**Hand-over after the visit: astronaut toy robot**

The customer makes plastic parts, small metal parts and circuit boards for other firms, and has its own tool room. It now wants a toy of its own to fill those lines: a humanoid astronaut robot with an infrared remote, 200,000 sets a year. What it can't make should come from catalogues.

What they need:

- For children from five years, indoors, on hard floors and table tops.
- It must be seen to stride with its legs. It also glides, turns both ways, and dances to its own music. The body stays upright throughout, and starting or stopping must not tip it over.
- Travel at 0.15 to 0.3 m/s.
- It obeys the remote from in front, or a hand moved before its chest.
- Arms and head keep whatever position a child gives them.
- No taller than 300 mm. Robot and remote together, with cells, at most 600 g.
- One hour of driving without a pause on a charge. It charges from the micro-USB lead that they already pack, whose plug body measures up to 10.6 × 8.5 mm.
- The remote has a key for each of 20 commands. It runs on two AA cells, which can be reached only with a tool. A reversed cell must do no harm.
- White body, blue trim, and a dark visor with lit eyes. The trim colour must not wear off.
- Toy standard ASTM F963. The head must take its 0.45 N·m twist test. A child leaning on the head with 50 N must not bend the legs.
- Factory cost of at most 9 US dollars a set, boxed, without the AA cells.

They will build and repair it themselves, so they asked how it opens. How it moves, what it is made of and how each piece is made are ours to propose.

## Design

**What has to be driven**

The remote with two 23 g cells will come to about 110 g, which leaves 490 g for the robot, or 4.8 N on the floor. Nine dollars must pay for boards, a cell, a remote and every joint. Motors in hips, knees and arms would spend that several times over, and real walking would need balance sensing as well. So I put wheels under the soles and let the legs follow.

One motor for both feet would be cheaper still, but it can't advance either foot at will or turn both ways. Two motors, one in each foot, do all the moves: both together glide, opposed they turn, and pulsed in turn they stride. Arms and head are set by hand and have no motor.

**Legs that fold only one way**

Each leg has a hip, a knee and an ankle without a motor. Left alone, it would collapse. A stiff leg would stand on its toe when swung. I add two links to each leg. One runs from the pelvis to the shin and the other from the thigh to the foot, so only the hip swing remains free. A rocker in the pelvis, with a 5 mm ball in each thigh 11 mm below the hip, sends one leg back as the other advances.

The thigh swings 18.5° each way and the shin only about 5°. The sole is flat in the middle and at both ends. The ankles part by 40 mm, and the hip sinks 2.6 mm. The links are acetal on steel pins with 0.1 mm of play. I estimate that all the play together lets the body lean by just under 2°.

The hips turn on one 5 mm steel shaft. With 50 N on the head, each leg takes 25 N at 36 mm from the middle, and the pelvis supports the shaft out to 18.3 mm. The moment is 25 × 17.7 = 443 N·mm, and the stress 443 / 12.3 = 36 MPa. Even soft C10C steel yields only at about 180 MPa, but plastic would creep.

**Getting 48 to 1 under an ankle**

A 130-size can motor gives 0.6 mN·m at 9,000 rpm. On 22 mm wheels, 48:1 gives 188 rpm and 0.22 m/s. The axle lies only 11 mm above the floor, so the last gear can have about 35 teeth at module 0.5. Two stages for even 35:1 would then need a first wheel of 81 teeth, 40 mm across, under an ankle that is 37 mm high. Three stages fit: 9:36, 9:36 and 11:33.

At 90% a stage, the axle gets 0.6 × 48 × 0.73 = 21 mN·m, or 1.9 N at the tread of each foot. Grip will set the limit before that. Starting 0.49 kg at 0.7 m/s² takes only 0.34 N.

The driver chops each motor at 0.39 A, which I take as 1 mN·m and 35 mN·m at the axle. The output tooth then carries 35 / 8.25 = 4.2 N, and 4.2 / (3.5 × 0.5 × 0.3) = 8 MPa. Moulded acetal bears about 20 MPa over millions of turns, so no cut metal gears are needed. The case is acetal too, and the axle runs directly in it.

Drive wheels stand 14 mm behind the ankle and idlers 31 mm ahead of it. I estimate the centre of mass 19 mm ahead of the drive axle and 108 mm up, so the robot would rear at 9.81 × 19 / 108 = 1.7 m/s². The controller ramps every start, stop and reversal at 0.7.

**Joints a child turns**

The moving part of each joint is trapped between two shell halves. An O-ring of 1.5 mm cord, squeezed into a 1.2 mm gap, gives the friction. A 25 g arm held level needs about 0.25 N × 50 mm = 12.5 mN·m at the shoulder. I expect 50 to 60. Detents would hold too, but only in steps.

Shoulder swing and wrist turn all round. With 20 N at a fist 90 mm away, a stop at the shoulder flange's 7.5 mm edge would see 240 N, and the flange is only 1.8 mm thick. The neck does need a stop, since the eye leads pass through it. A lug ends its turn at 45° each way. In the twist test it bears about 5.2 mm off the axis, so 0.45 N·m gives 87 N on 2.0 × 2.3 mm, or 19 MPa, roughly half of what ABS bears.

**Shells and colours**

At 200,000 a year the skins are injection moulded in ABS, 1.6 mm thick. Each segment of arm and leg is two halves that part on a seam, with 1.5° of draft on the skins. Blue trim is moulded separately in blue, because paint would wear. Belt, hip caps and foot bands are glued on by pegs. Forearms, shoulder barrels and ear caps fit both sides, which saves moulds. Side cores remain only in the front torso, the fists and the barrels. The visor is smoked polycarbonate. Shafts and pins are cold headed or cut from wire, with knurls where they are pressed in.

**Light, power and leads**

Two infrared emitters flank a 38 kHz receiver on the chest. One common window would carry light sideways from emitter to receiver, so each has its own window in a black tube. The windows have hollow backs to widen their field.

Driving takes about 0.6 A, so a 600 mAh pouch cell lasts 600 / 600 = 1 h. The charging window is 11.5 × 9.2 mm, which clears the plug by 0.35 mm or more on each side. Motor leads run through hip, knee and ankle with slack in thigh and shin. The cell has the only three-way plug, so it fits no other socket.

In the remote, ribs stop a cell before its spring contact is overbent. At the plus end they stand proud of the contact. Only the cell's pip reaches past them, so a reversed cell leaves the circuit open. But they stand 24.9 − 23.8 = 1.1 mm proud, and a pip may be only 1.0 mm high. The contact's tongue must be longer, yet stay behind these ribs. The door has two captive screws in brass inserts.

**Building and opening it**

In the legs, the gearboxes come first. Each leg is then laid up on its outer shells, so that every link goes onto its pin in plain view. The front torso lies in a nest and takes buttons, sensors, cell, shafts, head and right arm. The legs slide on from the sides and are held by E-clips under the hip caps, and the left arm follows. The back is plugged in while it lies beside the front, then closed with six screws. The same six screws give access to the cell and to the main and sensor boards. The hip caps are glued, so taking a leg off means breaking one free. They must be screwed on instead; room for the screw beside the E-clip has to be found.

**Check against the brief**

- Stride, glide, turn, and a dance made of these: provided for. Moves are timed without an encoder, so they drift.
- Music: a 28 mm speaker sounds through slots in the back; its loudness is to be tested.
- Upright body: a lean of just under 2° is estimated; to be tested.
- Tipping: 0.7 against 1.7 m/s² by estimate; to be tested.
- Speed: gliding, met at the motor's rated load, 0.22 m/s; with a full and a nearly empty cell, to be tested. Striding with one foot at rest makes only 0.22 / 2 = 0.11 m/s, so the controller must keep the slower foot rolling at 0.14 m/s: (0.22 + 0.14) / 2 = 0.18 m/s, with slower steps; this too is to be tested on a nearly empty cell.
- Hard floors: to be tested on tiles and boards. The gearbox clears the floor by only 0.8 mm, so rugs and thresholds are out. On a table top nothing senses the edge; the customer must be asked whether to add a sensor for it.
- Remote and gestures: to be tested. Reception is weaker from the sides and behind.
- Arms and head keep their position: to be tested. The fist passes the hip only once the arm is spread 18°.
- Height: met, 272 mm with the legs straight and the arms down. A raised arm must lean out 52° to pass the shoulder armour, so its fist stays within 202 + 35 × cos 52° + 67 = 291 mm.
- Mass: about 400 + 110 = 510 g by estimate; to be weighed.
- One hour: reached on paper with no reserve, and an aged cell will miss it; to be tested. It must become an 850 mAh cell, which still holds 0.8 × 850 = 680 mAh when aged to 80%, enough for 680 / 600 = 1.1 h; it needs a larger seat, clear of the sensor board's solder joints, and adds about 5 g.
- Charging plug: the window clears it; that it seats fully in its socket is to be tested.
- Remote: 20 keys and a screwed door, met; a reversed cell leaves the circuit open, but so may a correct one until the tongues are longer.
- Colours: met, moulded through.
- Twist test: 19 MPa at the stop; to be tested, with the rest of ASTM F963.
- 50 N on the head: the hip shaft holds; links, shells and wheels are to be tested.
- Cost: not costed; parts, labour and box must be added up before release. Two motors, hand-set arms, moulded gears and shared moulds serve it.

The model that follows doesn't have the larger cell, the screwed hip caps or the longer contact tongues yet. The first two alter moulded parts, so hold its release until all are drawn. The striding speed is still to be set in the controller too, but needn't delay the moulds.

design.py (build123d, millimetres) builds the pieces and their assembly, and ends with product, the parts list, where each made piece names the folder of its shop programs. Its other words: bodies: what moves as one, the first standing still; joins: how the copies of a body hold; joints: a tree, each at 0 in the pose drawn; flexible: thin and springy; stops: copies that meet at the end of a range; loops: pins that close a linkage; couples: gears, screws, belts and cables; followers: pushed along until they touch; rolls: how it runs on the floor; cables: drawn only; order: each copy with the way it comes from, and how far; show: about six seconds of the product at work; along: threaded on before the wire is fixed; beside: lies by the product; yearly: how many are made in a year; spec: the ratings, loads, sizes and flows of such a product; drives: what moves each axis. Part 1 of 4:

FILE: design.py
"""Astronaut RC robot with its infrared remote.

Each link is drawn in a frame of its own: Y runs up the link, and Z is the way its mould opens (sideways on the legs, forward on
torso, head and arms). A half shell is its outside, which the mould's cavity forms, less its inside, which the core forms.
"""
import cmath
import math
from bisect import bisect
from functools import cache
from itertools import accumulate

from build123d import *
from build123d.topology.two_d import BRepBuilderAPI_MakeFace


# ---- Mouldings and their screws
WALL = 1.6
RIB = 1.2
RIB_DRAFT, HOLE_DRAFT, DRAFT, SKIN_DRAFT, THRUST_DRAFT = 0.7, 0.75, 1, 1.5, 3  # degrees on ribs, holes, bosses, skins, and the thrust faces of split journals
SKIRT = 0.6  # a skin runs this far past its parting
ROOF = 40  # bosses and ribs run up until they meet the shell
PLAY = 0.3  # on the diameter of moulded journals
LEG_PLAY, PIN_PLAY = 0.2, 0.1  # on the legs' moulded journals and on their steel pins: the body leans by under 2 degrees in the play of them all
LEAD_IN = 0.4
GLUE_GAP = 0.05
LINE_WIDTH, LINE_DEPTH = 0.9, 0.25  # engraved panel lines
SCREW_D, SCREW_LONG, SCREW_SHORT = 2.3, 8, 6  # pan-head tapping screws
PILOT_D, BOSS_D, CLEAR_D, WELL_D, WELL_BOSS_D = 1.8, 4.6, 2.5, 4.9, 7.2
SPIGOT, WELL_FLOOR = 1.0, 1.5  # a boss enters its mate by SPIGOT
PEG_D = 2.6  # pegs of belt, hip caps and bands
RING_CORD, RING_GAP = 1.5, 1.2  # friction rings (O-rings) and the room they are squeezed in
FLANGE = 1.8  # of the turning pegs
LUG_WIDE, LUG_R = 2.4, 10  # tips of the stop lugs in neck and elbows
CLIPS = {3.2: (7, 0.6), 1.9: (4.5, 0.5)}  # E-clips DIN 6799 by their groove: diameter and thickness
FRONT, REAR = 0, 1
OUTER, INNER = 0, 1
LEFT, RIGHT = 1, -1

# ---- Axes
ANKLE_Z, THIGH_X, SHIN_X = 37, 31.5, 36  # height of the ankle; seams of thigh and shin from the middle
KNEE, ANKLE = (-1.5, -47.5), (5.5, -52.5)  # from the hip, and from the knee
STRIDE = 18.5  # each thigh swings this far both ways
HIP_PIN, SHIN_PIN = (-11, 1), (-15, 3)  # ends of the thigh link, from hip and knee
THIGH_PIN, FOOT_PIN = (-4, -6.5), (17.5, 5)  # ends of the shin link, from knee and ankle
SHOULDER_X, SHOULDER_Z = 43.2, 199
ELBOW, FOREARM_LONG = (1, -35), 41
HELMET_Z = 243
ELBOW_RANGE, NECK_RANGE = 70, 45
SPREAD_RANGE = {LEFT: (6.5, 125), RIGHT: (8.5, 126)}
SWING = {LEFT: -36, RIGHT: 51}
SPREAD = {LEFT: 12, RIGHT: 11}


def turn(point, angle, about=(0, 0)):
    """A point of the plane, turned about the origin and set down at about."""
    p = complex(*point) * cmath.exp(1j * math.radians(angle)) + complex(*about)
    return p.real, p.imag


def bearing(a, b):
    """The direction from a to b in degrees."""
    return math.degrees(math.atan2(b[1] - a[1], b[0] - a[0]))


def corner(a, to_a, b, to_b):
    """The point at these distances from a and b, left of the line from a to b."""
    d = math.dist(a, b)
    return turn((to_a, 0), bearing(a, b) + math.degrees(math.acos((to_a**2 + d**2 - to_b**2) / (2 * to_a * d))), a)


THIGH_LINK = math.dist(HIP_PIN, turn(SHIN_PIN, 0, KNEE))
SHIN_LINK = math.dist(THIGH_PIN, turn(FOOT_PIN, 0, ANKLE))


@cache
def leg(thigh):
    """Where the two links put shin and foot when the thigh stands at this angle; all from the hip."""
    knee = turn(KNEE, thigh)
    shin_pin = corner(knee, math.hypot(*SHIN_PIN), HIP_PIN, THIGH_LINK)
    shin = bearing(knee, shin_pin) - bearing((0, 0), SHIN_PIN)
    ankle, thigh_pin = turn(ANKLE, shin, knee), turn(THIGH_PIN, thigh, knee)
    foot_pin = corner(thigh_pin, SHIN_LINK, ankle, math.hypot(*FOOT_PIN))
    foot = bearing(ankle, foot_pin) - bearing((0, 0), FOOT_PIN)
    return dict(thigh=thigh, shin=shin, foot=foot, knee=knee, ankle=ankle, shin_pin=shin_pin, thigh_pin=thigh_pin, foot_pin=foot_pin)


HIP_Z = ANKLE_Z - leg(-STRIDE)["ankle"][1]


# ---- Sculpted bodies. A row is: y, x from, x to, height of the first half, of the second half, fullness (2 is an ellipse).
# An end is: how deep it is rounded, how much it narrows, its fullness.
def ease(t):
    t = min(max(t, 0), 1)
    return t * t * (3 - 2 * t)


def chest_warp(x, y, z, half):
    """The breastplate is crowned; its lower edge drops at the flanks, and its top rises to the shoulder tips."""
    sag = (6 * half + (14 - 6 * half) * ease((abs(x) - 20 - 5 * half) / (15 - 5 * half))) * ease((198 - y) / 22)
    rise = 5.6 * ease(abs(x) / 46) ** 1.3 * ease((y - 194) / 21)
    return x, y - sag + rise, z * (1 - 0.46 * (abs(x) / 46) ** 2.5)


def arched(drop):
    """Belt and hip band hang lower at the sides."""
    return lambda x, y, z, half: (x, y - drop * ease(abs(x) / 33), z)


def tapered(share, start, length):
    """Legs and feet narrow toward the back."""
    return lambda x, y, z, half: (x, y, z * (1 - share * ease((x - start) / length)))


def shin_warp(x, y, z, half):
    """The shin narrows toward the back, and its top falls toward the front, where the thigh comes down on it."""
    return tapered(0.08, 3, 30)(x, y - 1.2 * ease((-2 - x) / 14) * ease((y + 34) / 14), z, half)


def cuff_warp(x, y, z, half):
    """The cuff of the upper arm is arched in front, so that the elbow can bend."""
    return x, y + (8, 1.5)[half] * (z / 12) ** 2 * ease((-12 - y) / 27), z


SKINS = {
    "chest": dict(rows=[(175, -34.6, 34.6, 29, 20, 6), (189, -34.8, 34.8, 30, 21.5, 6), (196, -37, 37, 30.8, 22, 7), (203, -41.5, 41.5, 27.8, 21.5, 7),
                        (209, -45.3, 45.3, 24.3, 20.5, 7), (215, -47.5, 47.5, 20.5, 19, 7)], ends=((4, 5, 3), (5, 4.5, 2.5)), warp=chest_warp, across=40),
    "waist": dict(rows=[(151, -27, 27, 26, 16.5, 2.9), (164, -27.5, 27.5, 27, 17, 2.9), (184, -30, 30, 26.5, 17.5, 2.9)],
                  ends=((3, 2.5, 3), (3, 3, 3)), warp=arched(1.5), along=28),
    "hip band": dict(rows=[(150, -29.3, 29.3, 27.5, 18, 2.9), (156, -29.6, 29.6, 28, 18.5, 2.9)], ends=((2, 1.5, 4), (2, 1.5, 4)), warp=arched(1.5), along=28),
    "belt": dict(rows=[(159, -29.5, 29.5, 29.5, 19, 2.9), (169, -29.5, 29.5, 29.5, 19, 2.9)], ends=((3, 1.2, 4), (3, 1.2, 4)), warp=arched(4.5), along=28),
    "pelvis": dict(rows=[(117.5, -17, 17, 20, 13, 4), (128, -18.3, 18.3, 22.5, 15, 4.5), (138, -18.3, 18.3, 25.3, 15.5, 5), (147, -18.3, 18.3, 25.6, 15.5, 5),
                         (158, -18.3, 18.3, 21, 12, 4)], ends=((14, 10, 2.2), (3, 3, 3)), along=28),
    "thigh": dict(rows=[(-63.3, -16, 8, 15.5, 19.5, 4), (-57, -21.5, 9.5, 15.5, 19.5, 3.6), (-50, -26.3, 10.5, 15.5, 19.5, 3.2), (-36, -27.5, 11.5, 15.3, 19.8, 3),
                        (-25, -26, 12.5, 15.3, 19.3, 3), (-16, -24.3, 12.8, 14.7, 15.5, 3), (-8, -22, 12.8, 13.6, 12.7, 3), (3, -17, 12, 11.6, 12.6, 3),
                        (13, -11.5, 9.5, 8.5, 12.6, 3)], ends=((3, 2.5, 3.5), (6, 5.5, 2.5)), warp=tapered(0.06, -10, 22), along=44),
    "hip cap": dict(rows=[(-25, -14, 3.5, 17.6, 0, 4), (-10, -16.5, 6.5, 16.6, 0, 4), (7.5, -13, 6.5, 13, 0, 4)], ends=((6, 5, 3.5), (5, 4, 3.5)), along=28),
    "shin": dict(rows=[(-76, -21.5, 32, 24.5, 24.3, 4.4), (-50, -21.5, 31.5, 24.3, 24, 4.4), (-38, -20.5, 27, 21.3, 22.3, 3.9), (-27, -18.5, 21, 17, 20, 3.5),
                       (-18.3, -17.3, 16, 14, 18.5, 3.4)], ends=((3, 3, 3), (3, 2.5, 3.5)), warp=shin_warp),
    "shoe": dict(rows=[(-35.8, -42.5, 31, 22.3, 22, 5.2), (-28, -45.2, 33, 24.2, 23.2, 5.2), (-18, -44.8, 33, 24.2, 23.2, 5), (-7.5, -39, 31.5, 22.8, 22.3, 4.4)],
                 ends=((2.8, 2, 4), (6.5, 7, 2.3)), warp=tapered(0.09, -12, 45), across=26),
    "instep": dict(rows=[(-24, -25.5, 25.5, 21.2, 21.2, 6), (-12.5, -25.3, 25.3, 21.2, 21.2, 6), (-6, -23, 23, 21.2, 21.2, 5), (1, -22, 23, 20.6, 20.6, 4.6), (9.5, -16, 22, 17, 17, 4)],
                   ends=((3, 3, 3), (4, 3, 2.6)), warp=tapered(0.07, -2, 30), along=26),
    "upper arm": dict(rows=[(-40, -13.3, 15.5, 11.3, 11.5, 3), (-31, -13.1, 15.2, 11.5, 11.5, 2.9), (-13, -9.8, 10.8, 11, 11, 2.8), (0, -8.8, 9.3, 10.8, 10.8, 3),
                            (9, -8.5, 8.5, 10.4, 10.4, 3)], ends=((3, 2.5, 3), (8, 6, 2.8)), warp=cuff_warp),
    "forearm": dict(rows=[(-41, -15, 15, 12.8, 12.8, 2.9), (-30, -16, 16, 14, 13.5, 2.9), (-19, -16, 16, 13.6, 13.5, 2.9), (-13, -14.3, 14.3, 11.8, 12, 2.7),
                          (-7.5, -9.6, 9.6, 8.5, 8.9, 2.7), (-3, -8.3, 8.3, 8.2, 8.3, 2.8), (8.3, -8.2, 8.2, 8.2, 8.3, 2.8)], ends=((5, 4.5, 2.5), (8.2, 4, 2)), along=44),
}

# ---- Panel lines, as points near the skin
CHEST_LINE = [(24, 217, -0.4), (24, 216.7, 8), (24, 215.3, 16), (23.8, 210.5, 22), (23.6, 202, 26), (23, 192, 28), (22.8, 184, 27), (22.6, 177.5, 26)]
BELLY_LINE = [(22, 174, 21), (22, 169, 21), (22, 164.5, 20)]
BELT_LINES = [[(x, y - drop, z) for x, drop, z in ((7.4, 0.6, 29), (14, 1.7, 27.6), (20.8, 3.1, 24.6))] for y in (162, 166)] + [[(22, 164.6, 23), (22, 160.7, 23.6), (22, 156.8, 23)]]
GROIN_LINE = [(0, 133.5, 24), (0, 129, 22), (0, 125, 18.5)]
PELVIS_LINE = [(16.5, 143, 19.5), (14, 143, 23.5), (10, 143.2, 25), (6.6, 143.2, 25.5), (5.5, 142, 25.5), (4.4, 137.6, 25), (3.2, 136.4, 25), (0, 136.4, 25)]
THIGH_LINES = {OUTER: [(-27, -45, -0.4), (-26.5, -45.5, 4), (-24.7, -47.5, 9.5), (-22, -49, 12.5), (-20, -45, 13.5), (-19, -32, 14), (-20, -18, 11.5)],
               INNER: [(-27, -45, -0.4), (-26.5, -45.5, 5), (-25.3, -47, 11), (-23, -48, 15), (-22.5, -43, 16), (-22.5, -34, 16), (-21, -24, 15.5), (-20.5, -14, 11), (-20.5, -8, 6.5)]}
SHIN_LINE = [(-21.5, -48.8, -0.4), (-21.3, -48.8, 7), (-20.4, -48.3, 13.6), (-17.6, -46.5, 19), (-14.5, -41, 20), (-12.8, -33, 18), (-11, -23, 14.5)]
ARM_LINES = [[(-6.6, -4, 8.5), (-5.5, 2.5, 9), (-2, 5.5, 9), (3, 5, 9), (6, 0.5, 9), (7, -6, 8.5), (9, -16.5, 8.4), (12, -25, 7.7), (12.3, -29.5, 7.7)],
             [(15.3, -35.5, -0.4), (14.4, -34, 5), (12, -30.8, 8.5), (6, -27.6, 11.2), (-3, -27.5, 11.2), (-9, -29.8, 9), (-12, -33.6, 5.2), (-13.2, -35.5, -0.4)]]
FOREARM_LINE = [(0, -13.3, 12), (6, -13.5, 11.5), (11.5, -15, 9), (13.5, -19.5, 9), (13.7, -27, 9.5), (13.2, -33.5, 9), (11, -36.3, 10), (6, -36.7, 12.2), (0, -36.7, 12.6)]
COLLAR_LINE = [(10.4, -8.3, -0.4), (9.8, -8.3, 4), (7, -8.3, 7.6), (3.5, -8.3, 8.8), (0, -8.3, 9)]
CHIN_LINE = [(21.3, -14.6, 4), (18, -16.8, 8.8), (12, -19.6, 12.5), (6, -21.2, 14), (0, -21.7, 14.5)]

# ---- Head, from the middle of the helmet
HELMET_R, CHIN_Y = 26.2, -23
VISOR_R, VISOR_RIM, VISOR_TOP, VISOR_WALL = 19.7, 17, 25.6, 1.4
VISOR_BEAD = [(16.5, 18.5), (16.5, 19.6), (17.9, 19.5), (18.6, 19), (18.8, 18.3), (18.4, 17.4)]  # round the visor's edge: height and radius
BEZEL = [(12, 0), (12, 22.6), (15.8, 21.8), (17, 21.1), (17.4, 20.3), (17.4, 0)]  # the helmet's rim round the visor
FACE_Z, MASK_T, EYE_BOARD_Z = 12.5, 1.2, 9.4  # floor of the recess behind the visor, and what lies on and under it
EYE_Y, EYE_SIZE = 2, (7, 6)
EYES, VISOR_POSTS = ([(s * x, EYE_Y) for s in (LEFT, RIGHT)] for x in (6, 14.4))
EYE_BOARD, BOARD_T = (37, 13), 1.2
HELMET_SCREWS = [(0, 15.5, 2.5), (0, -12.5, 2.5)]  # x, y, and the height at which the bosses meet
EAR_R, EAR_X, EAR_TOP = 10, 24.5, 25.7
EAR_FLANGE_R, EAR_SEAT, EAR_WALL = 11.1, (21.6, 23), 2.2  # the head is gripped by its ear caps
COLLAR_R, NECK_R = 12.5, 6
NECK_FLANGE_R, NECK_FLANGE, NECK_WALL = 8.5, 3, 2.4
GROMMET, GROMMET_Y = (9, 2, 3), -27.6  # grips the eye leads in the neck: diameter, bore and length

# ---- Torso; its y is the height above the floor
TORSO_SCREWS = [(s * x, y, meet) for x, y, meet in ((20, 206.5, 9), (27.5, 177, 9), (9, 146, 12)) for s in (LEFT, RIGHT)]
WINDOW_Y, WINDOW_PITCH, WINDOW_SMALL, WINDOW_LARGE, WINDOW_SEAT, WINDOW_TOP = 183.7, 11, 7, 8.4, 26.6, 30
WINDOWS = [((k * WINDOW_PITCH, WINDOW_Y), WINDOW_SMALL if k else WINDOW_LARGE, WINDOW_TOP - 0.4 * abs(k)) for k in (-1, 0, 1)]
TUBE_WALL, TUBE_DRAFT, WINDOW_LEDGE, SKIRT_GAP = 0.9, 4, 25.6, 4.4  # each window lies in a black tube of its own
MODE, MODE_SIZE, MODE_SEAT, MODE_TOP = (0, 194), (6.8, 7.6), 27.2, 31.8
POWER, POWER_D, BUCKLE_D, BUCKLE_TOP, POWER_SEAT, POWER_TOP = (0, 164), 9, 13.6, 30.8, 24.8, 32
BRIM = 1.0  # keeps a button in
STEM_D, STEM_GAP, KEY_TRAVEL = 2.4, 0.3, 0.3  # a stem stands clear of its switch by more than the mouldings stray
SENSOR_BOARD, SENSOR_AT, SENSOR_Z = (33, 42), (0, 178.5), 17.6  # size, middle, and height of its front
SENSOR_SCREWS, HOLDER_T = [(s * 9, 173.5) for s in (LEFT, RIGHT)], 1.4
TIP_ROOM = 0.7  # the pilots of the sensor board's screws run this far past their tips, into the belly's wall
SWITCH_SIZE, SWITCH_BODY, SWITCH_HIGH, PLUNGER_D = 6, 3.5, 5, 3.5  # 6 x 6 x 5 tactile switch
CELL, CELL_AT, CELL_Z, PAD, PAD_CORNER = (42, 25, 6), (0, 189), 6, (38, 12, 2), 1.5  # 602540 pouch cell with its protection board, and its foam pad
MAIN_BOARD, MAIN_AT, MAIN_Z = (44, 35), (0, 170), 8.2  # size, middle, and depth of its chip side behind the seam
MAIN_SCREWS, MAIN_RESTS = ([(s * x, y) for s in (LEFT, RIGHT)] for x, y in ((17, 177.5), (12, 154.3)))
PH, ZH = (2, 4.5, 6, 8), (1.5, 3.5, 4.5, 6)  # JST series, top entry: pitch, depth, height of the socket and of its plug
SOCKETS = {"left motor": ((13, 159), 2, PH), "right motor": ((-13, 159), 2, PH), "cell": ((-15, 170), 3, PH), "sensors": ((0, 157), 7, PH),
           "speaker": ((17, 170), 2, ZH), "eyes": ((10.5, 170), 2, ZH)}  # place, ways and series: the cell's plug fits no other socket
SENSOR_PADS, EYE_PADS, CELL_PADS_X = (0, 159.2), (0, -2.2), 37  # where leads are soldered to sensor, eye and remote board
USB, USB_WINDOW, USB_Z = (0, 175.5), (11.5, 9.2), 14  # room for the largest overmould of a USB micro-B plug, 10.6 x 8.5
USB_RIM = 20  # the window's wall runs out this far behind the seam, and ends in a flat land
SPEAKER_D, SPEAKER_T, SPEAKER_AT, SPEAKER_Z = 28, 4.5, (0, 197), 16
GRILLE = [(-7.5, 12), (-4.5, 17), (-1.5, 19), (1.5, 19), (4.5, 17), (7.5, 12)]  # height and length of the sound slots
BELT_PEGS, BELT_PEG_Z = [(s * 14, 162.3) for s in (LEFT, RIGHT)], (22.5, 13)
BULKHEAD_X, BULKHEAD_T, SOCKET_R = 31.6, 2, 13.6  # carries the shoulder
PELVIS_X = 18.3
HIP_PAD = (3, 4.7)  # where the pelvis carries both shafts: thickness, and half its height
SHAFT_D, SHAFT_GROOVE, SHAFT_COLLAR, CLIP_Z = 5, 3.2, (7.5, 2), 9.2  # hip shaft, with grooves for E-clips DIN 6799 3.2
CLIP_T, CLIP_WAY, CLIP_ROOM = CLIPS[SHAFT_GROOVE][1], (-2.5, -9), 8.4  # the clip is laid down at the end of its way, and pushed along it
CLIP_GROOVES = [(side * (THIGH_X + CLIP_Z + 0.1 + CLIP_T / 2), CLIP_T + 0.04, SHAFT_GROOVE) for side in (LEFT, RIGHT)]
HIP_SHAFT_LONG = 2 * (THIGH_X + CLIP_Z + 1.8)
HIP_SHAFT = [(-HIP_SHAFT_LONG / 2, SHAFT_D), (-SHAFT_COLLAR[1] / 2, SHAFT_COLLAR[0]), (SHAFT_COLLAR[1] / 2, SHAFT_D)]  # where each step begins, and its diameter
LINK_SHAFT_D, LINK_SHAFT_LONG = 4, 60
ROCKER_DROP, ROCKER_ARM, ROCKER_BALL, ROCKER_NECK = 11, 22, 5, 3.8
ROCKER_WIDE, ROCKER_T, ROCKER_PIN, ROCKER_PIN_LONG = 11, 3.2, 4.4, 7.2
WIRE_WAY, WIRE_HOLE = (2.2, 8.2), 3.2  # where the motor leads cross the hip, from its axis

# ---- Arms
BARREL_R, BARREL_WIDE = 10.2, 11
BARREL_BORE_R, BARREL_WEB, SHOULDER_PEG_R, SHOULDER_FLANGE_R = 8, 1.6, 5, 7.5
ARM_SCREWS = [(0, 0, BARREL_WEB / 2), (0.5, -18, 0.8)]
ELBOW_R, ELBOW_WIDE, ELBOW_NOTCH = 8.4, 17.6, -29.4
TRUNNION_R, SADDLE_T, ELBOW_LUG = 3, 1.4, (8, 2.8)  # the lug: its width, and its thickness in the front half
FOREARM_SCREWS = [(0, -3, 0.2), (0, -26, 3)]
WRIST_R, WRIST_FLANGE_R, WRIST_WALL = 4, 5.7, 2.6
FINGER = [(6.5, -15.5), (-2, -22.5), (-12, -21.5), (-14.5, -16.3)]  # knuckle, two joints and tip
FINGER_Z, FINGER_PITCH, FINGER_D, JOINT_D = 4.8, 4.6, 5.4, 5.9
PALM, PALM_Z = [(-9.5, -0.5), (8, -0.5), (12.8, -8), (11, -17.5), (2, -18), (-3, -11.5), (-12.5, -11.5)], (11, 7)
GRIP = [(7, -3.2), (10.2, -8.4), (8.8, -14.4), (6, -15.3), (-2.2, -22), (-11.7, -21), (-14, -16), (-14, -12.5), (-9.2, -9.5), (-7.6, -3.2)]
GRIP_ROOF, GRIP_LID = 4, 5.4
THUMB, THUMB_D, KNUCKLE_D, KNUCKLE_BOSS_D = [(3, -8.5, 6), (-12, -9.4, 6), (-19.5, -9.4, 2.5)], 4.5, 11, 6.4

# ---- Legs
JOURNAL_D, PIN_D, PIN_BOSS_D, LINK_T = 7.6, 3, 6.4, 3
LINK_PIN, KNEE_PIN, PIN_KNURL = 16, 32, 4  # lengths of the steel pins that the links turn on
SHIN_PIN_END, FOOT_PIN_END = 3.8, 11  # where their knurled ends lie in the outer shells
THIGH_LINK_Z, SHIN_LINK_Z = 1.0, 0.6  # links lie this far inside the thigh's seam, and outside the shin's
THIGH_LINK_BOW, SHIN_LINK_BOW = 3.5, 5.5  # they pass round the screw bosses
LINK_WIDE, LINK_HUB_D = 6.5, 6.2
LINK_HUB = THIGH_X - THIGH_LINK_Z - LINK_T - PELVIS_X  # the thigh link's hub reaches through the thigh to the pelvis
HIP_THRUST, BEARING_LAND = THIGH_X - PELVIS_X - 0.2, 2.4  # the hip's bores are straight at their far ends, and drafted between
THIGH_SCREWS = [(-7.5, -14.5, 3), (*KNEE, 3.5)]
KNEE_DISC_D, KNEE_DISC_Z = 20, (20.5, 21.5)
KNEE_ROOM = [(-26.6, -40), (40, -40), (40, -1), (4, 17), (-19, 17), (-18.4, -3)]  # what the top of the shin sweeps, from the knee
HIP_CAP_PEGS, HIP_CAP_RIBS = [(-9.5, -5), (-3, -19)], [-20 + 2.8 * k for k in range(6)]
TONGUE = [(-16.6, -24.5), (11, -24.5), (9.2, -6), (9.2, 8), (-2, 14.8), (-15, 14.8), (-19, 7), (-19, 0), (-16.6, -5)]  # top of the shin, inside the thigh
TONGUE_Z, KNEE_WIRE = (5.6, 14), (3.6, 11)
SHIN_SCREWS = [(-16.5, -39.5, -0.5, 180), (16, -31, 3)]  # a fourth figure is the way in which a web ties the boss to the wall
SHIN_HEM = [(-33, -1.6), (-24, -1.9), (-16, -10.5), (-6, -15), (6, -15), (14, -10.8), (20.5, -5.6), (34, -4.3)]  # from the ankle
ANKLE_DISC_D, ANKLE_DISC_Z = 23, 27.5
ANKLE_CHEEK, ANKLE_WIRE = 21.4, (-4, 9)
SHOE_LEDGE = [(-23, -4), (-15.5, -12.6), (-6, -16.4), (6, -16.6), (15, -13.2), (22, -9.8), (40, -9)]  # clears the shin's hem
ANKLE_BLOCK, ANKLE_BLOCK_Z = (-23.9, -14, -12, 2.5), 12.5  # x from, to, y from, to
FOOT_SCREWS = [(-40.6, -24, -0.5, 180), (27.3, -14, -0.5, 70)]
BAND, BAND_T, BAND_PEGS, BAND_PEG_Z = (-28.6, -18.3), 1.25, [(-27, -23.5), (0, -23.5)], 20

MODULE, BACKLASH = 0.5, 0.1
STAGES = [(9, 36, 0.45), (9, 36, 0.45), (11, 33, 0.35)]  # teeth of pinion and wheel, profile shift: 48 to 1
CENTRES = [MODULE * (a + b) / 2 for a, b, _ in STAGES]
WHEEL_D, HUB_D, TYRE_BORE, WHEEL_Z = 22, 18, 17.4, (13.2, 17.2)
AXLE_D, PRESS = 2, 0.05  # every pressed seat is knurled as well
JOURNAL, AXLE_COLLAR = 2.5, (3.5, 0.8)  # the drive axle between its wheels, and its collar under the output gear
IDLER_D, IDLER_Z, IDLER_PIN, GEAR_PIN, GEAR_PIN_SEAT = 14, (5.2, 10), 30, 18, 3
AXLE, IDLER, MOTOR = (14, WHEEL_D / 2 - ANKLE_Z), (-31, IDLER_D / 2 - ANKLE_Z), (-11, -21.5)
FIRST = turn((CENTRES[0], 0), 14, MOTOR)
SECOND = corner(FIRST, CENTRES[1], AXLE, CENTRES[2])
MOTOR_FACE, MOTOR_LONG, MOTOR_D, MOTOR_FLATS, MOTOR_NOSE, MOTOR_SHAFT = 7.1, 25, 20.1, 15.1, (6.15, 1.7), 9.5  # 130-size can motor
MOTOR_PLAY = 0.2
MOTOR_TAGS = (-5.6, 5.6)
PINION_Z, FIRST_Z, SECOND_Z, OUTPUT_Z = (9.3, 13.8), (4.6, 9.3, 10.9), (0, 5, 7.6), (-2.2, 0.7, 4.2)
COLLAR_Z = OUTPUT_Z[0] - AXLE_COLLAR[1]
DRIVE_AXLE = [(-WHEEL_Z[1], AXLE_D), (-WHEEL_Z[0], JOURNAL), (COLLAR_Z, AXLE_COLLAR[0]), (OUTPUT_Z[0], JOURNAL), (WHEEL_Z[0], AXLE_D)]
BOX = [(-18.7, -31.7), (3.5, -32.2), (9, -34.8), (19, -34.8), (23, -30.5), (23, -22), (20.5, -18.5), (20.5, -12.3), (15, -5.8), (6.5, -5.8),
       (-3.5, -8.8), (-8, -11.3), (-18.7, -11.3)]  # room inside the gearbox
BOX_WALL, BOX_Z = 1.1, 11.8
BOX_SCREWS, BOX_MOUNTS, MOUNT_D = [(0.4, -30.8), (13, -3.3), (-9.5, -8.3)], [(-21.8, -19.5), (2, -3.8)], 2.8

# ---- Remote, from the middle of its seam; outlines are given for the right half
REMOTE = [(27, 31), (29.5, 33), (49, 33), (58, 20.5), (55, 7), (58.5, -20), (57, -24), (44, -36), (32, -36), (26.5, -33)]
REMOTE_HIGH, REMOTE_EDGE = (7, 18), 1.6  # top and bottom shell
REMOTE_FACE, FACE_BACK, FACE_TOP = [(43, 26), (52, -18), (43, -26.5)], 4.2, 6.2
FACE_DIMPLE = (0, 21)
DIMPLES = [(s * (47 + 2.5 * k), 25.5 - 3.3 * k) for s in (LEFT, RIGHT) for k in range(3)]
CLUSTER, CLUSTER_KEY, ROW_KEY, KEY_TOP = (26, 6.8), (9.5, 7.5), (12, 5.2), 7.4
CLUSTER_END, CLUSTER_SIDE = [(8.5, 12.7), (10, 10.5), (5, 6)], [(7, 4.3), (11.5, 8.6), (14.7, 5)]
MIDDLE_KEYS = [[(6.5, 15.3), (9, 10.5), (8, 8.7)], [(7.3, 6.3), (7.6, 1.6), (0, -2)], [(6.5, -8), (8.3, -9.8), (5, -13)]]  # memo, program, stop
ROW_KEYS = [(s * 22.5, -10.5) for s in (LEFT, RIGHT)] + [(15 * k, -18.3) for k in range(-2, 3)]
MAT_T, KEY_BOARD, KEY_PEGS = 1.0, (88, 47), [(s * 40, -11) for s in (LEFT, RIGHT)]
KEY_SKIRT, KEY_PIP = (0.7, 0.5), (3.5, 0.2)  # width and thickness; diameter and height
KEY_BOARD_Z = FACE_BACK - MAT_T - BOARD_T
KEY_RESTS = [(s * x, y) for s in (LEFT, RIGHT) for x, y in ((40, -20), (40, 6), (26, 20))]
REMOTE_SCREWS = [(s * x, y, -3, *tie) for s in (LEFT, RIGHT) for x, y, *tie in ((49.3, 15), (38, -30.8, 270))]
EMITTER_Y = 25.2  # flange of the 5 mm infrared LED
AA_D, AA_LONG, AA_PIP = 14.3, 50.3, 1.2  # IEC LR6
BAY, BAY_AT, BAY_DEEP, DOOR_T = (61.6, 29.6), (0, -6), 16.2, 1.5
DOOR_SCREWS, DOOR_WELL = [(s * 36, BAY_AT[1]) for s in (LEFT, RIGHT)], 2.2
DOOR_THREAD, DOOR_SCREW_LONG, DOOR_NECK, DOOR_HEAD, DOOR_BOSS_D = (2.5, 0.45), 8, (1.9, 5), (5, 2.1), 7.8  # captive screws M2.5
INSERT_D, INSERT_LONG, INSERT_DEEP = 3.5, 4, 6.7  # brass inserts for them
STRIP_T, STRIP_WIDE, STRIP_BACK, STRIP_TAG, STRIP_TONGUE, STRIP_BEND = 0.2, 7, 13.4, (3, 3.6), 8, (150, 0.8)  # cell contacts
TAG_HOLE = (STRIP_BACK + STRIP_TAG[1] - 1.4, 1.2)  # where it is, and its diameter
BARB_AT, BARB_HIGH, BARB_FLANKS = 0.8, 0.3, (0.15, 0.8)  # on the tag's edges: from its root, and the runs of the steep flank and the lead-in
PLUS_STOP, MINUS_STOP = 23.8, 26.3  # the ribs that stop a cell, from the middle of the bay
STOP_T, STOP_HIGH, STOP_RAMP = 1.4, 12, (2, 4)  # their thickness and height, and the run and rise of their lead-in
BACK_GROOVE, GROOVE_LAP, GROOVE_HIGH = 0.6, 0.7, 10  # the grooves that hold a contact's back: width, lap of their lips over its edges, and height
REMOTE_AT, REMOTE_TURN = (-142, -61), -32


# ======== Sculpted skins
def between(rows, y):
    """The row at y, on curves that pass through the given rows and never overshoot them."""
    k = min(max(bisect([r[0] for r in rows], y) - 1, 0), len(rows) - 2)

    def slope(i, c):
        p, q = ((rows[j + 1][c] - rows[j][c]) / (rows[j + 1][0] - rows[j][0]) for j in (max(i - 1, 0), min(i, len(rows) - 2)))
        return 2 * p * q / (p + q) if p * q > 0 else 0

    h = rows[k + 1][0] - rows[k][0]
    t = (y - rows[k][0]) / h
    return [(1 + 2 * t) * (1 - t) ** 2 * a + t * (1 - t) ** 2 * h * slope(k, c) + t * t * (3 - 2 * t) * b + t * t * (t - 1) * h * slope(k + 1, c)
            for c, (a, b) in enumerate(zip(rows[k], rows[k + 1]))]


def spaced(line, count, bend):
    """Points picked along a fine line, at steps that shorten gently where it turns."""
    ways = [[b - a for a, b in zip(p, q)] for p, q in zip(line, line[1:])]
    steps = [math.hypot(*w) for w in ways]
    units, run = [[v / s for v in w] for w, s in zip(ways, steps)], [0, *accumulate(steps)]
    turns = [(run[k + 1], math.dist(units[k], units[k + 1])) for k in range(len(ways) - 1)]
    run = [s + bend * sum(t * math.tanh((s - at) / 3) for at, t in turns) / 2 for s in run]
    spots = [(min(bisect(run, s := run[0] + (run[-1] - run[0]) * k / count), len(ways)) - 1, s) for k in range(count + 1)]
    return [[a + v * (s - run[i]) / (run[i + 1] - run[i]) for a, v in zip(line[i], ways[i])] for i, s in spots]


def sections(name, half, wall):
    """The cross-sections of one half of a sculpted body, wall inside its skin, each as a list of points."""
    shape = SKINS[name]
    rows, lean = [(*r[:3], r[3 + half], r[5]) for r in shape["rows"]], math.tan(math.radians(SKIN_DRAFT))
    warp = shape.get("warp", lambda x, y, z, half: (x, y, z))

    def row(y, share=1.0, narrowing=0.0):
        _, x0, x1, z, n = between(rows, y)
        k = [wall * math.hypot(1, (b - a) / 2) for a, b in zip(between(rows, y - 1), between(rows, y + 1))]
        inset = max(narrowing - wall, 1) * (1 - share)
        return [y, x0 + k[1] + inset, x1 - k[2] - inset, (z - k[3] + SKIRT) * share, n]

    def end(y, way, depth, narrowing, full):
        depth = max(depth - wall, 1.2)
        tilt = min(lean * row(y)[3] / depth, 0.6)
        shares = [math.sin(k * math.pi / 120) for k in range(60)]
        return [row(y + way * depth * (tilt * f + (1 - tilt) * (1 - (1 - f**full) ** (1 / full))), f, narrowing) for f in shares], y + way * depth

    (first, a), (last, b) = end(rows[0][0] + wall, 1, *shape["ends"][0]), end(rows[-1][0] - wall, -1, *shape["ends"][1])
    out, turns = [], [k * math.pi / 80 for k in range(81)]
    for y, x0, x1, z, n in spaced(first + [row(a + (b - a) * k / 60) for k in range(61)] + last[::-1], shape.get("along", 36), 10):
        rise = [0, *(math.sin(t) ** (2 / n) for t in turns[1:-1]), 0]
        arc = [((x0 + x1) / 2 + ((x1 - x0) / 2 - lean * z * r) * math.copysign(abs(math.cos(t)) ** (2 / n), math.cos(t)), z * r) for t, r in zip(turns, rise)]
        out.append([Vector(warp(x, y, h, half)) - Vector(0, 0, SKIRT) for x, h in spaced(arc, shape.get("across", 22), 0.25 * z)])
    return out


def spline_face(net):
    """A cubic spline surface on this control net: unlike a loft it never bulges, and so keeps its draft."""
    spline = Face.make_surface_from_array_of_points([[(0, 0), (0, 1)], [(1, 0), (1, 1)]]).geom_adaptor()
    spline.IncreaseDegree(3, 3)
    for insert, spans in ((spline.InsertUKnot, len(net) - 3), (spline.InsertVKnot, len(net[0]) - 3)):
        for k in range(1, spans):
            insert(k / spans, 1, 1e-9)
    for i, points in enumerate(net, 1):
        for j, point in enumerate(points, 1):
            spline.SetPole(i, j, point.to_pnt())
    return Face(BRepBuilderAPI_MakeFace(spline, 1e-7).Face())


@cache
def surface(name, half, wall=0.0):
    return spline_face(sections(name, half, wall))


@cache
def skin(name, half, wall=0.0):
    """One half of a sculpted body as a solid that lies on its parting; with wall, the room inside it."""
    dome = surface(name, half, wall)
    return Solid(Shell([dome, Face(Wire(dome.edges()))]))


def panel_line(face, points, size=1.0):
    """The cutter of a shallow round groove that follows the points over a face."""
    rough, wide, deep = Edge.make_spline([Vector(p) for p in points]), size * LINE_WIDTH, size * LINE_DEPTH
    count = max(round(rough.length / 1.5), 4)
    spots = [face.location_at(rough @ (k / count)) for k in range(count + 1)]
    net = []
    for k, spot in enumerate(spots):
        up = spot.z_axis.direction * math.copysign(1, spot.z_axis.direction.Z)
        side = (spots[min(k + 1, count)].position - spots[max(k - 1, 0)].position).cross(up).normalized()
        net.append([spot.position + side * (u * wide) + up * (v * deep) for u, v in ((-0.85, 2), (-0.33, -2), (0.33, -2), (0.85, 2))])
    walls = [spline_face(net), spline_face([[row[0] + (row[3] - row[0]) * (j / 3) for j in range(4)] for row in net])]
    ends = Wire.combine([edge for edge in Shell(walls).edges() if edge.length < 3.5 * wide])
    return Solid(Shell(walls + [Face(end) for end in ends]))


def panel_lines(name, half, *lines, size=1.0):
    return [panel_line(surface(name, half), line, size) for line in lines]


def flipped(points):
    return [(-x, *rest) for x, *rest in points]


def symmetric(points):
    """An outline from its right half."""
    return points + [p for p in flipped(points)[::-1] if p[0]]


def across(points):
    """A line that ends on the middle, with its mirror image."""
    return points + flipped(points)[-2::-1]


# ======== Plain features with their draft
def slope(height, draft=DRAFT):
    return abs(height) * math.tan(math.radians(draft))


def rod(at, z0, z1, d):
    return Solid.make_cylinder(d / 2, abs(z1 - z0), Plane((*at[:2], min(z0, z1))))


def pin(at, z0, z1, d, draft=DRAFT):
    """A round boss or core pin: d across at z0, wider toward z1."""
    return Solid.make_cone(d / 2, d / 2 + slope(z1 - z0, draft), abs(z1 - z0), Plane((*at[:2], z0), x_dir=(0.6, 0.8, 0), z_dir=(0, 0, z1 - z0)))


def hole(at, mouth, floor, d):
    """A cored hole: d across at its mouth, narrower toward its floor."""
    return pin(at, mouth, floor, d, -HOLE_DRAFT)


def outline(points, radius=0.0):
    """A polygon with rounded corners."""
    area = sum(a[0] * b[1] - b[0] * a[1] for a, b in zip(points, [*points[1:], points[0]]))
    face = Face(Wire.make_polygon([Vector(*p) for p in (points if area > 0 else points[::-1])]))
    return face.fillet_2d(radius, face.vertices()) if radius else face


def oblong(x0, x1, y0, y1, radius=0.0):
    return outline([(x0, y0), (x1, y0), (x1, y1), (x0, y1)], radius)


def centred(at, size, radius=0.0, grow=0.0):
    return oblong(at[0] - size[0] / 2 - grow, at[0] + size[0] / 2 + grow, at[1] - size[1] / 2 - grow, at[1] + size[1] / 2 + grow, radius)


def grown(face, amount):
    return Face(face.outer_wire().offset_2d(amount, Kind.INTERSECTION))


def prism(face, z0, z1, draft=RIB_DRAFT):
    """A rib, pad or pocket: the face's outline at z0, wider toward z1."""
    body = Solid.extrude(Pos(0, 0, z0) * face, (0, 0, z1 - z0))
    sides = [side for side in body.faces() if abs(side.normal_at().Z) < 0.5]
    return body.draft(sides, Plane((0, 0, z0), z_dir=(0, 0, z0 - z1)), draft) if draft else body


def turned(profile, axis, at=(0, 0, 0)):
    """A solid of revolution about X, Y or Z through at; the profile is (along, radius)."""
    spots = {"X": lambda a, r: (a, 0, -r), "Y": lambda a, r: (0, a, -r), "Z": lambda a, r: (r, 0, a)}[axis]
    face = Face(Wire.make_polygon([Vector(spots(a, r)) + Vector(*at) for a, r in profile]))
    return Solid.revolve(face, 360, Axis(Vector(*at), getattr(Axis, axis).direction))


def saddle(axis, at, start, end, radius):
    """The half-round seat of a shaft that lies in the seam."""
    return turned([(start, 0), (start, radius), (end, radius), (end, 0)], axis, at)


def arc_slot(about, radius, start, end, width):
    """The outline that a pin of this width sweeps from one angle to another."""
    with BuildSketch() as slot:
        SlotArc(Edge.make_three_point_arc(*(Vector(*turn((radius, 0), a, about)) for a in (start, (start + end) / 2, end))), width)
    return slot.face()


def below(z=0.0, reach=300):
    """The mould's steel under the parting."""
    return Solid.make_box(2 * reach, 2 * reach, reach / 4, Plane((-reach, -reach, z - reach / 4)))


def stock():
    """What spigots and bosses that cross the parting are cut from."""
    return below(-SKIRT / 2, 240)


def block(x, y, z):
    return Solid.make_box(abs(x[1] - x[0]), abs(y[1] - y[0]), abs(z[1] - z[0]), Plane((min(x), min(y), min(z))))


def rib(x, y, z0, z1=ROOF):
    """A straight rib or notch: x by y at z0, wider toward z1."""
    return prism(oblong(*sorted(x), *sorted(y)), z0, z1)


def notch(x, y, depth):
    """A notch in the rim, which the core forms."""
    return rib(x, y, depth, -0.45)


def web(at, angle, start, end, z0, wide=RIB):
    """A rib that runs out from a point."""
    return prism(outline([turn(p, angle, at) for p in ((start, -wide / 2), (end, -wide / 2), (end, wide / 2), (start, wide / 2))]), z0, ROOF)


def tube(at, z0, bore, d, z1=ROOF):
    """A hollow boss that hangs from the shell down to z0."""
    return pin(at, z0, z1, d) - hole(at, z0 - 1, z1 + 1, bore + 0.03)


def flanged_peg(axis, start, way, wall, radius, flange_r, thick=FLANGE):
    """A peg that turns in a wall this thick, with room for a friction ring under its flange."""
    seat, lean = wall + RING_GAP, slope(flange_r - radius, THRUST_DRAFT)
    profile = [(-1, 0), (-1, radius - PLAY / 2), (seat, radius - PLAY / 2), (seat + lean, flange_r), (seat + thick - 0.4, flange_r),
               (seat + thick - 0.1, flange_r - 0.3), (seat + thick + lean, radius - WALL), (seat + thick + lean, 0)]
    return turned([(start + way * along, r) for along, r in profile], axis)


def ring_lead_in(axis, at, face, way, radius):
    """Bevels on the seam and the saddle of a wall, which squeeze the friction ring on its face as the shells close; way: the side that the ring lies on."""
    clear, deep, reach = face + way * 0.2, face - way * LEAD_IN, radius + RING_CORD - 0.1
    ramp = [(clear, 1.8), (clear, -0.3), (deep - way * 0.1, -0.3)]
    spots = [Vector(*at) + (Vector(a, -reach, z) if axis == "X" else Vector(-reach, a, z)) for a, z in ramp]
    wedge = Solid.extrude(Face(Wire.make_polygon(spots)), (0, 2 * reach, 0) if axis == "X" else (2 * reach, 0, 0))
    return [wedge, turned([(clear, 0), (clear, radius + LEAD_IN + 0.1), (deep + way * 0.05, radius - 0.05), (deep + way * 0.05, 0)], axis, at)]


def mouth(at, z, way, d):
    """The chamfer of a bore that opens this way at z."""
    return turned([(z + way * 0.1, 0), (z + way * 0.1, d / 2 + LEAD_IN + 0.1), (z - way * (LEAD_IN + 0.1), d / 2 - 0.1), (z - way * (LEAD_IN + 0.1), 0)], "Z", (*at, 0))


def pin_boss(at, z0, end, half):
    """The boss of a link's pin, whose hole has its floor at end: the pin is pressed into the outer shell, and slips into the inner one."""
    bore = PIN_D + 0.03 if half == INNER else PIN_D - PRESS
    seat = pin(at, end, z0 - 1, bore, 0.6) if half == INNER else rod(at, z0 - 1, end, bore)
    return pin(at, z0, ROOF, PIN_BOSS_D) - [seat, hole(at, end - 1, ROOF + 1, 2.2), mouth(at, z0, -1, bore)]


def lug_corner(angle, radius=LUG_R):
    """The leading corner of a stop lug that has turned by this angle."""
    return turn((radius, LUG_WIDE / 2), angle)


def pilot_boss(at, z0, tie=None):
    """The boss that a screw cuts its thread in."""
    boss = pin(at, z0, ROOF, BOSS_D)
    return (boss if tie is None else boss + web(at, tie, 0, 7, max(z0, 0) + 2, 2.8)) - hole(at, z0 - 1, ROOF + 1, PILOT_D + 0.08)


def well_boss(at, meet, tie=None):
    """The boss round a screw's well; it takes the pilot boss's end."""
    boss = pin(at, -meet, ROOF, WELL_BOSS_D)
    return (boss if tie is None else boss + web(at, tie, 0, 7, max(-meet, 0) + 0.5, 4.4)) - rod(at, -meet - 1, SPIGOT - meet, BOSS_D + 0.15)


def wells(screws):
    return [pin((x, y), SPIGOT + WELL_FLOOR - meet, ROOF + 5, WELL_D) + rod((x, y), SPIGOT / 2 - meet, ROOF, CLEAR_D) for x, y, meet, *_ in screws]


def screw_bosses(screws, half):
    return [well_boss((x, y), meet, *tie) if half else pilot_boss((x, y), meet - SPIGOT, *tie) for x, y, meet, *tie in screws]


def disc(at, d, top):
    """A joint's round cover with a dished middle."""
    r = d / 2
    return turned([(-0.45, 0), (-0.45, r + 0.6), (top - 1.6, r), (top - 0.5, r - 0.5), (top, r - 1.6), (top, r - 3.2), (top - 0.6, r - 3.9), (top - 0.6, 0)], "Z", at)


def disc_room(at, d, top):
    return pin(at, top - 0.6 - WALL, -0.45, d - 2 * WALL, SKIN_DRAFT)


def half_shell(outside, inside, *planes):
    """The moulding between cavity and core, mirrored in these planes."""
    with BuildPart() as shell:
        add(outside)
        add(inside, mode=Mode.SUBTRACT)
        for plane in planes:
            mirror(about=plane, mode=Mode.REPLACE)
    return shell.part


# ======== Head
def ear_profile(side, play=0.0):
    """The ear cap's brim and wall; with play, its seat in the helmet."""
    (back, front), r = EAR_SEAT, EAR_R - PLAY / 2 + play
    return [(side * x, radius) for x, radius in ((back - play, r), (back + 0.15 - play, EAR_FLANGE_R + 3 * play), (front - 0.15 + play, EAR_FLANGE_R + 3 * play), (front + play, r))]


def neck_lug():
    """It keeps the eye leads from being twisted off; at the end of the turn its flank lies flat on a rib in the collar."""
    top, high = CHIN_Y - NECK_WALL - RING_GAP, LUG_R - NECK_R
    side = outline(symmetric([(LUG_WIDE / 2 + slope(high, NECK_RANGE), NECK_R), (LUG_WIDE / 2, LUG_R)]))
    return rib((-LUG_R, LUG_R), (top - NECK_FLANGE + 0.5, top - 0.2), LUG_R + 1, NECK_R - 1) & (Location(Plane.XZ) * prism(side, 0, ROOF, 0))


@cache
def helmet_outside(half):
    chin = slope(COLLAR_R, THRUST_DRAFT)
    with BuildPart() as outside:
        Sphere(HELMET_R, rotation=(0, 0, 90))
        if half == FRONT:
            add(panel_line(outside.faces()[0], across(CHIN_LINE)), mode=Mode.SUBTRACT)
        add(turned([(-30, 0), (CHIN_Y, 0), (CHIN_Y, NECK_R + 0.1), (CHIN_Y + chin, NECK_R + COLLAR_R), (-30, NECK_R + COLLAR_R)], "Y"), mode=Mode.SUBTRACT)
        add(flanged_peg("Y", CHIN_Y, -1, NECK_WALL, NECK_R, NECK_FLANGE_R, NECK_FLANGE))
        for side in (LEFT, RIGHT):
            add(turned([(side * x, r) for x, r in ((20, 0), (20, EAR_R + 4.6), (EAR_X - 2, EAR_R + 2.7), (EAR_X - 0.5, EAR_R + 1.4), (EAR_X, EAR_R + 0.3), (EAR_X, 0))], "X"))
        add(stock())
        if half == FRONT:
            add(turned(BEZEL, "Z"))
            add(pin((0, 0), FACE_Z, ROOF, 2 * VISOR_R + 0.15), mode=Mode.SUBTRACT)  # recess for the visor
            add([prism(centred(at, EYE_SIZE, 2, 0.5), FACE_Z - 2, FACE_Z + 1, 0) for at in EYES], mode=Mode.SUBTRACT)
        else:
            add(neck_lug())
            add(wells(HELMET_SCREWS), mode=Mode.SUBTRACT)
    return outside.part

@cache
def helmet_inside(half):
    chin, back = CHIN_Y + WALL + 0.3, EAR_SEAT[0] - RIB - 0.1
    with BuildPart() as inside:
        Sphere(HELMET_R - WALL, rotation=(0, 0, 90))
        add(turned([(-30, 0), (chin - 0.3, 0), (chin - 0.3, 4), (chin + 0.5, 18), (-30, 18)], "Y"), mode=Mode.SUBTRACT)
        for side in (LEFT, RIGHT):
            add(turned([(side * x, r) for x, r in ((back, 0), (back, 8), (back - 0.5, 16), (30, 16), (30, 0))], "X"), mode=Mode.SUBTRACT)
        if half == FRONT:
            add(block((-30, 30), (-30, 30), (FACE_Z - WALL, ROOF)), mode=Mode.SUBTRACT)
            add([pin(at, EYE_BOARD_Z, ROOF, WELL_BOSS_D) for at in VISOR_POSTS], mode=Mode.SUBTRACT)
            add([rod(at, 5, FACE_Z + 1, BOSS_D + 0.3) for at in VISOR_POSTS])
        add(below())
        add(saddle("Y", (0, 0, 0), CHIN_Y - 10, -15, NECK_R - WALL - 0.2))  # way for the eye leads
        for side in (LEFT, RIGHT):
            start, end = side * (back - 0.8), side * (EAR_TOP + 1)
            add(turned([(start, 0), (start, EAR_R - 0.1), *ear_profile(side, 0.05), (end, EAR_R - 0.1), (end, 0)], "X"))
        add(screw_bosses(HELMET_SCREWS, half), mode=Mode.SUBTRACT)
    return inside.part


def make_helmet_front():
    return half_shell(helmet_outside(FRONT), helmet_inside(FRONT))


def make_helmet_rear():
    return half_shell(helmet_outside(REAR), helmet_inside(REAR), Plane.XY)


def cap_section(radius, foot, rim, top):
    """The section of a round, domed solid."""
    edge = (radius - slope(rim - foot, SKIN_DRAFT), rim)
    with BuildSketch(Plane.XZ) as section:
        with BuildLine():
            Polyline(edge, (radius, foot), (0, foot), (0, top))
            TangentArc((0, top), edge, tangent=(1, 0))
        make_face()
    return section.sketch


def make_visor():
    foot = FACE_Z + MASK_T
    with BuildPart() as visor:
        add([pilot_boss(at, EYE_BOARD_Z) for at in VISOR_POSTS])
        revolve(cap_section(VISOR_R, 0, VISOR_RIM - 0.5, VISOR_TOP - VISOR_WALL / 2), Axis.Z, mode=Mode.INTERSECT)
        with BuildPart():
            revolve(cap_section(VISOR_R, foot, VISOR_RIM, VISOR_TOP), Axis.Z)
            add(turned(VISOR_BEAD, "Z"))
            revolve(cap_section(VISOR_R - VISOR_WALL, foot, VISOR_RIM - VISOR_WALL / 2, VISOR_TOP - VISOR_WALL), Axis.Z, mode=Mode.SUBTRACT)
    return visor.part


def make_eye_mask():
    with BuildPart() as mask:
        with BuildSketch(Plane.XY.offset(FACE_Z)):
            Circle(VISOR_R - 0.1)
            with Locations(*EYES):
                SlotOverall(*EYE_SIZE, mode=Mode.SUBTRACT)
            with Locations(*VISOR_POSTS):
                Circle(BOSS_D / 2 + 0.2, mode=Mode.SUBTRACT)
        extrude(amount=MASK_T)
    return mask.part


def make_ear_cap():
    back, r = EAR_SEAT[0], EAR_R - PLAY / 2
    with BuildPart() as cap:
        revolve(cap_section(r, back, EAR_X + 0.3, EAR_TOP), Axis.Z)
        add(turned([(back, r - 1), *ear_profile(LEFT), (EAR_SEAT[1], r - 1)], "Z"))
        revolve(cap_section(r - WALL, back, EAR_X + 0.3 - EAR_WALL, EAR_TOP - EAR_WALL), Axis.Z, mode=Mode.SUBTRACT)
    return cap.part


# ======== Torso
@cache
def torso_outside(half):
    top, lean = HELMET_Z + CHIN_Y, slope(COLLAR_R - NECK_R, THRUST_DRAFT)
    with BuildPart() as outside:
        add(stock())
        add(skin("waist", half))
        if half == FRONT:
            add(panel_lines("waist", half, BELLY_LINE, flipped(BELLY_LINE)), mode=Mode.SUBTRACT)
        for name in ("chest", "hip band", "pelvis"):
            add(skin(name, half))
        add(turned([(top - 12, 0), (top - 12, COLLAR_R), (top - lean - 0.4, COLLAR_R), (top - lean, COLLAR_R - 0.4), (top, NECK_R + 0.1), (top, 0)], "Y"))
        add([rod(at, 10, ROOF, PEG_D + 2 * GLUE_GAP) for at in BELT_PEGS], mode=Mode.SUBTRACT)
        if half == FRONT:
            add(panel_lines("chest", half, CHEST_LINE, flipped(CHEST_LINE)) + panel_lines("pelvis", half, across(PELVIS_LINE), GROIN_LINE), mode=Mode.SUBTRACT)
            for at, d, z in WINDOWS:  # raised rims
                add(turned([(z - 1.6, 0), (z - 1.6, d / 2 + 1.5), (z - 0.1, d / 2 + 1.2), (z + 0.3, d / 2 + 0.7), (z + 0.3, 0)], "Z", at))
            add(prism(centred(MODE, MODE_SIZE, 2.2, 1.1), MODE_TOP - 0.7, MODE_TOP - 2.4, 10))
            add([rod(at, 20, ROOF, d + 0.1) for at, d, _ in WINDOWS] + [rod(POWER, 20, ROOF, POWER_D + PLAY)], mode=Mode.SUBTRACT)
            add(prism(centred(MODE, MODE_SIZE, 1.6, PLAY / 2), MODE_SEAT - 0.5, ROOF, DRAFT), mode=Mode.SUBTRACT)
        else:
            add(wells(TORSO_SCREWS), mode=Mode.SUBTRACT)
            add(prism(centred(USB, USB_WINDOW, 2.7, RIB), USB_RIM, USB_Z + WALL, DRAFT))
            add(prism(centred(USB, USB_WINDOW, 1.5), USB_Z - 1, ROOF, DRAFT), mode=Mode.SUBTRACT)
            add([prism(centred((0, SPEAKER_AT[1] + y), (long, 1.5), 0.7), SPEAKER_Z + 0.5, ROOF, 0) for y, long in GRILLE], mode=Mode.SUBTRACT)
    return outside.part


def front_fittings():
    """Seats of windows, buttons, sensor board and cell."""
    (wide, high, thick), (_, y) = CELL, CELL_AT
    seats = [pin(at, WINDOW_SEAT, ROOF, d + 2 * RIB) for at, d, _ in WINDOWS] + [pin(POWER, POWER_SEAT, ROOF, POWER_D + 2.6)]
    seats += [prism(centred(MODE, MODE_SIZE, 2.4, PLAY / 2 + RIB), MODE_SEAT, ROOF, DRAFT)]
    seats += [pilot_boss(at, SENSOR_Z + HOLDER_T) for at in SENSOR_SCREWS]
    for side in (LEFT, RIGHT):
        x, end = [side * (wide / 2 - d) for d in (3.6, 3.6 - RIB)], [side * (wide / 2 + d) for d in (0.5, 0.5 + RIB)]
        seats += [rib(x, (y - high / 2 - 1, y + high / 2 + 1), CELL_Z + thick)]
        for way in (1, -1):  # the leads leave between the two fences at the cell's end
            seats += [rib((x[0] - side * 0.3, x[1] + side * 0.3), (y + way * (high / 2 + 0.4), y + way * (high / 2 + 1.7)), CELL_Z + thick / 2),
                      rib(end, (y + way * 3.5, y + way * 7.5), CELL_Z + thick / 2), rib((x[0] + side * 0.5, end[1] - side * 0.5), (y + way * 4.9, y + way * 6.1), CELL_Z + thick)]
    return seats


def rear_fittings():
    """Seats of main board and speaker, ribs that press the cell's pad, and the stops of the neck."""
    top, (deep, out) = HELMET_Z + CHIN_Y - NECK_WALL, lug_corner(NECK_RANGE)
    seats = [pilot_boss(at, MAIN_Z) for at in MAIN_SCREWS] + [pin(at, MAIN_Z, ROOF, 2.4) for at in MAIN_RESTS]
    seats += [prism(centred(USB, USB_WINDOW, 2.7, RIB), USB_Z, ROOF, DRAFT), pin(SPEAKER_AT, SPEAKER_Z, ROOF, SPEAKER_D + 1.2) - pin(SPEAKER_AT, ROOF + 1, SPEAKER_Z - 1, SPEAKER_D - 3.2)]
    seats += [web(SPEAKER_AT, angle, SPEAKER_D / 2 + 0.15, SPEAKER_D / 2 + 2, SPEAKER_Z - 2.5) for angle in (60, 120, 240, 300)]
    for side in (LEFT, RIGHT):
        seats += [rib((side * 17, side * (17 + RIB)), (MAIN_AT[1] + MAIN_BOARD[1] / 2 + 0.7, CELL_AT[1] + PAD[1] / 2 - 0.5), 0.7 * PAD[2] - CELL_Z),
                  rib((side * (out + 0.03), side * COLLAR_R), (top - RING_GAP - NECK_FLANGE + 0.3, top + 1), deep - 2)]
    return seats


@cache
def torso_inside(half):
    top, lean = HELMET_Z + CHIN_Y - NECK_WALL, slope(COLLAR_R - NECK_R, THRUST_DRAFT)
    rocker_y, wire_y, fork = HIP_Z - ROCKER_DROP, HIP_Z + WIRE_WAY[1], (ROCKER_T + PLAY) / 2
    with BuildPart() as inside:
        add(below())
        for name in ("chest", "waist", "hip band", "pelvis"):
            add(skin(name, half, WALL))
        add(turned([(top - 12, 0), (top - 12, COLLAR_R - WALL), (top - lean, COLLAR_R - WALL), (top, NECK_R - 0.5), (top, 0)], "Y"))
        ribs = [rib((side * BULKHEAD_X, side * (BULKHEAD_X - BULKHEAD_T)), (SHOULDER_Z - SOCKET_R - 1, 225), 0) for side in (LEFT, RIGHT)]
        ribs += [rib((side * (PELVIS_X - HIP_PAD[0]), side * (PELVIS_X - 1)), (HIP_Z - HIP_PAD[1], HIP_Z + HIP_PAD[1]), 0) for side in (LEFT, RIGHT)]
        ribs += [rib((-5, 5), (rocker_y + fork, rocker_y + fork + WALL), 0), rib((-3.8, 3.8), (rocker_y - fork, rocker_y - 5), 0)]  # bearings of the rocker
        if half == FRONT:
            ribs += [rib((-4, 4), (HIP_Z - SHAFT_D / 2 - 0.3, HIP_Z - SHAFT_D / 2 - 0.3 - WALL), 0)]  # takes the hip shaft's collar
        add(ribs + (rear_fittings() if half else front_fittings()) + screw_bosses(TORSO_SCREWS, half), mode=Mode.SUBTRACT)
        ways = [saddle("Y", (0, 0, 0), top - 1, top + NECK_WALL + 1, NECK_R), *ring_lead_in("Y", (0, 0, 0), top - 0.05, -1, NECK_R),
                saddle("Y", (0, rocker_y, 0), -ROCKER_PIN_LONG / 2 - 0.3, ROCKER_PIN_LONG / 2 + 0.3, (ROCKER_PIN + LEG_PLAY) / 2)]
        for side in (LEFT, RIGHT):
            x = (side * (PELVIS_X - 4), side * (PELVIS_X + 1))
            ways += [turned([(side * a, r) for a, r in ((28, 0), (28, SHOULDER_PEG_R), (BULKHEAD_X + 0.3, SHOULDER_PEG_R), (BULKHEAD_X + 0.8, SOCKET_R), (52, SOCKET_R), (52, 0))],
                            "X", (0, SHOULDER_Z, 0)),
                     *ring_lead_in("X", (0, SHOULDER_Z, 0), side * (BULKHEAD_X - BULKHEAD_T), -side, SHOULDER_PEG_R),
                     saddle("X", (0, HIP_Z, 0), *x, SHAFT_D / 2 + 0.02), notch((side * 8, x[1]), (rocker_y - 2.3, rocker_y + 2.3), ROCKER_WIDE / 2 + 0.4)]
            if half == REAR:
                ways += [notch(x, (wire_y - WIRE_HOLE / 2, wire_y + WIRE_HOLE / 2), WIRE_WAY[0] + WIRE_HOLE / 2)]
        if half == FRONT:
            ways += [notch((-SHAFT_COLLAR[1] / 2 - 0.1, SHAFT_COLLAR[1] / 2 + 0.1), (HIP_Z - 5, HIP_Z), SHAFT_COLLAR[0] / 2)]
            ways += [hole(at, SENSOR_Z + HOLDER_T - 1, SENSOR_Z - BOARD_T + SCREW_LONG + TIP_ROOM, PILOT_D + 0.08) for at in SENSOR_SCREWS]
        add(ways)
    return inside.part


def link_hole(side, reach=PELVIS_X + 1):
    """The seat of the link shaft in one flank of the pelvis."""
    r, flank = (LINK_SHAFT_D - PRESS) / 2, PELVIS_X - 0.4
    profile = [(PELVIS_X - HIP_PAD[0] - 1, 0), (PELVIS_X - HIP_PAD[0] - 1, r), (flank - LEAD_IN, r), (flank + LEAD_IN, r + 2 * LEAD_IN), (reach, r + 2 * LEAD_IN), (reach, 0)]
    return turned([(side * x, radius) for x, radius in profile], "X", (0, HIP_Z + HIP_PIN[1], -HIP_PIN[0]))


def make_torso_front():
    return half_shell(torso_outside(FRONT), [torso_inside(FRONT), link_hole(LEFT), link_hole(RIGHT)])


def make_torso_rear():
    return half_shell(torso_outside(REAR), torso_inside(REAR), Plane.XY)
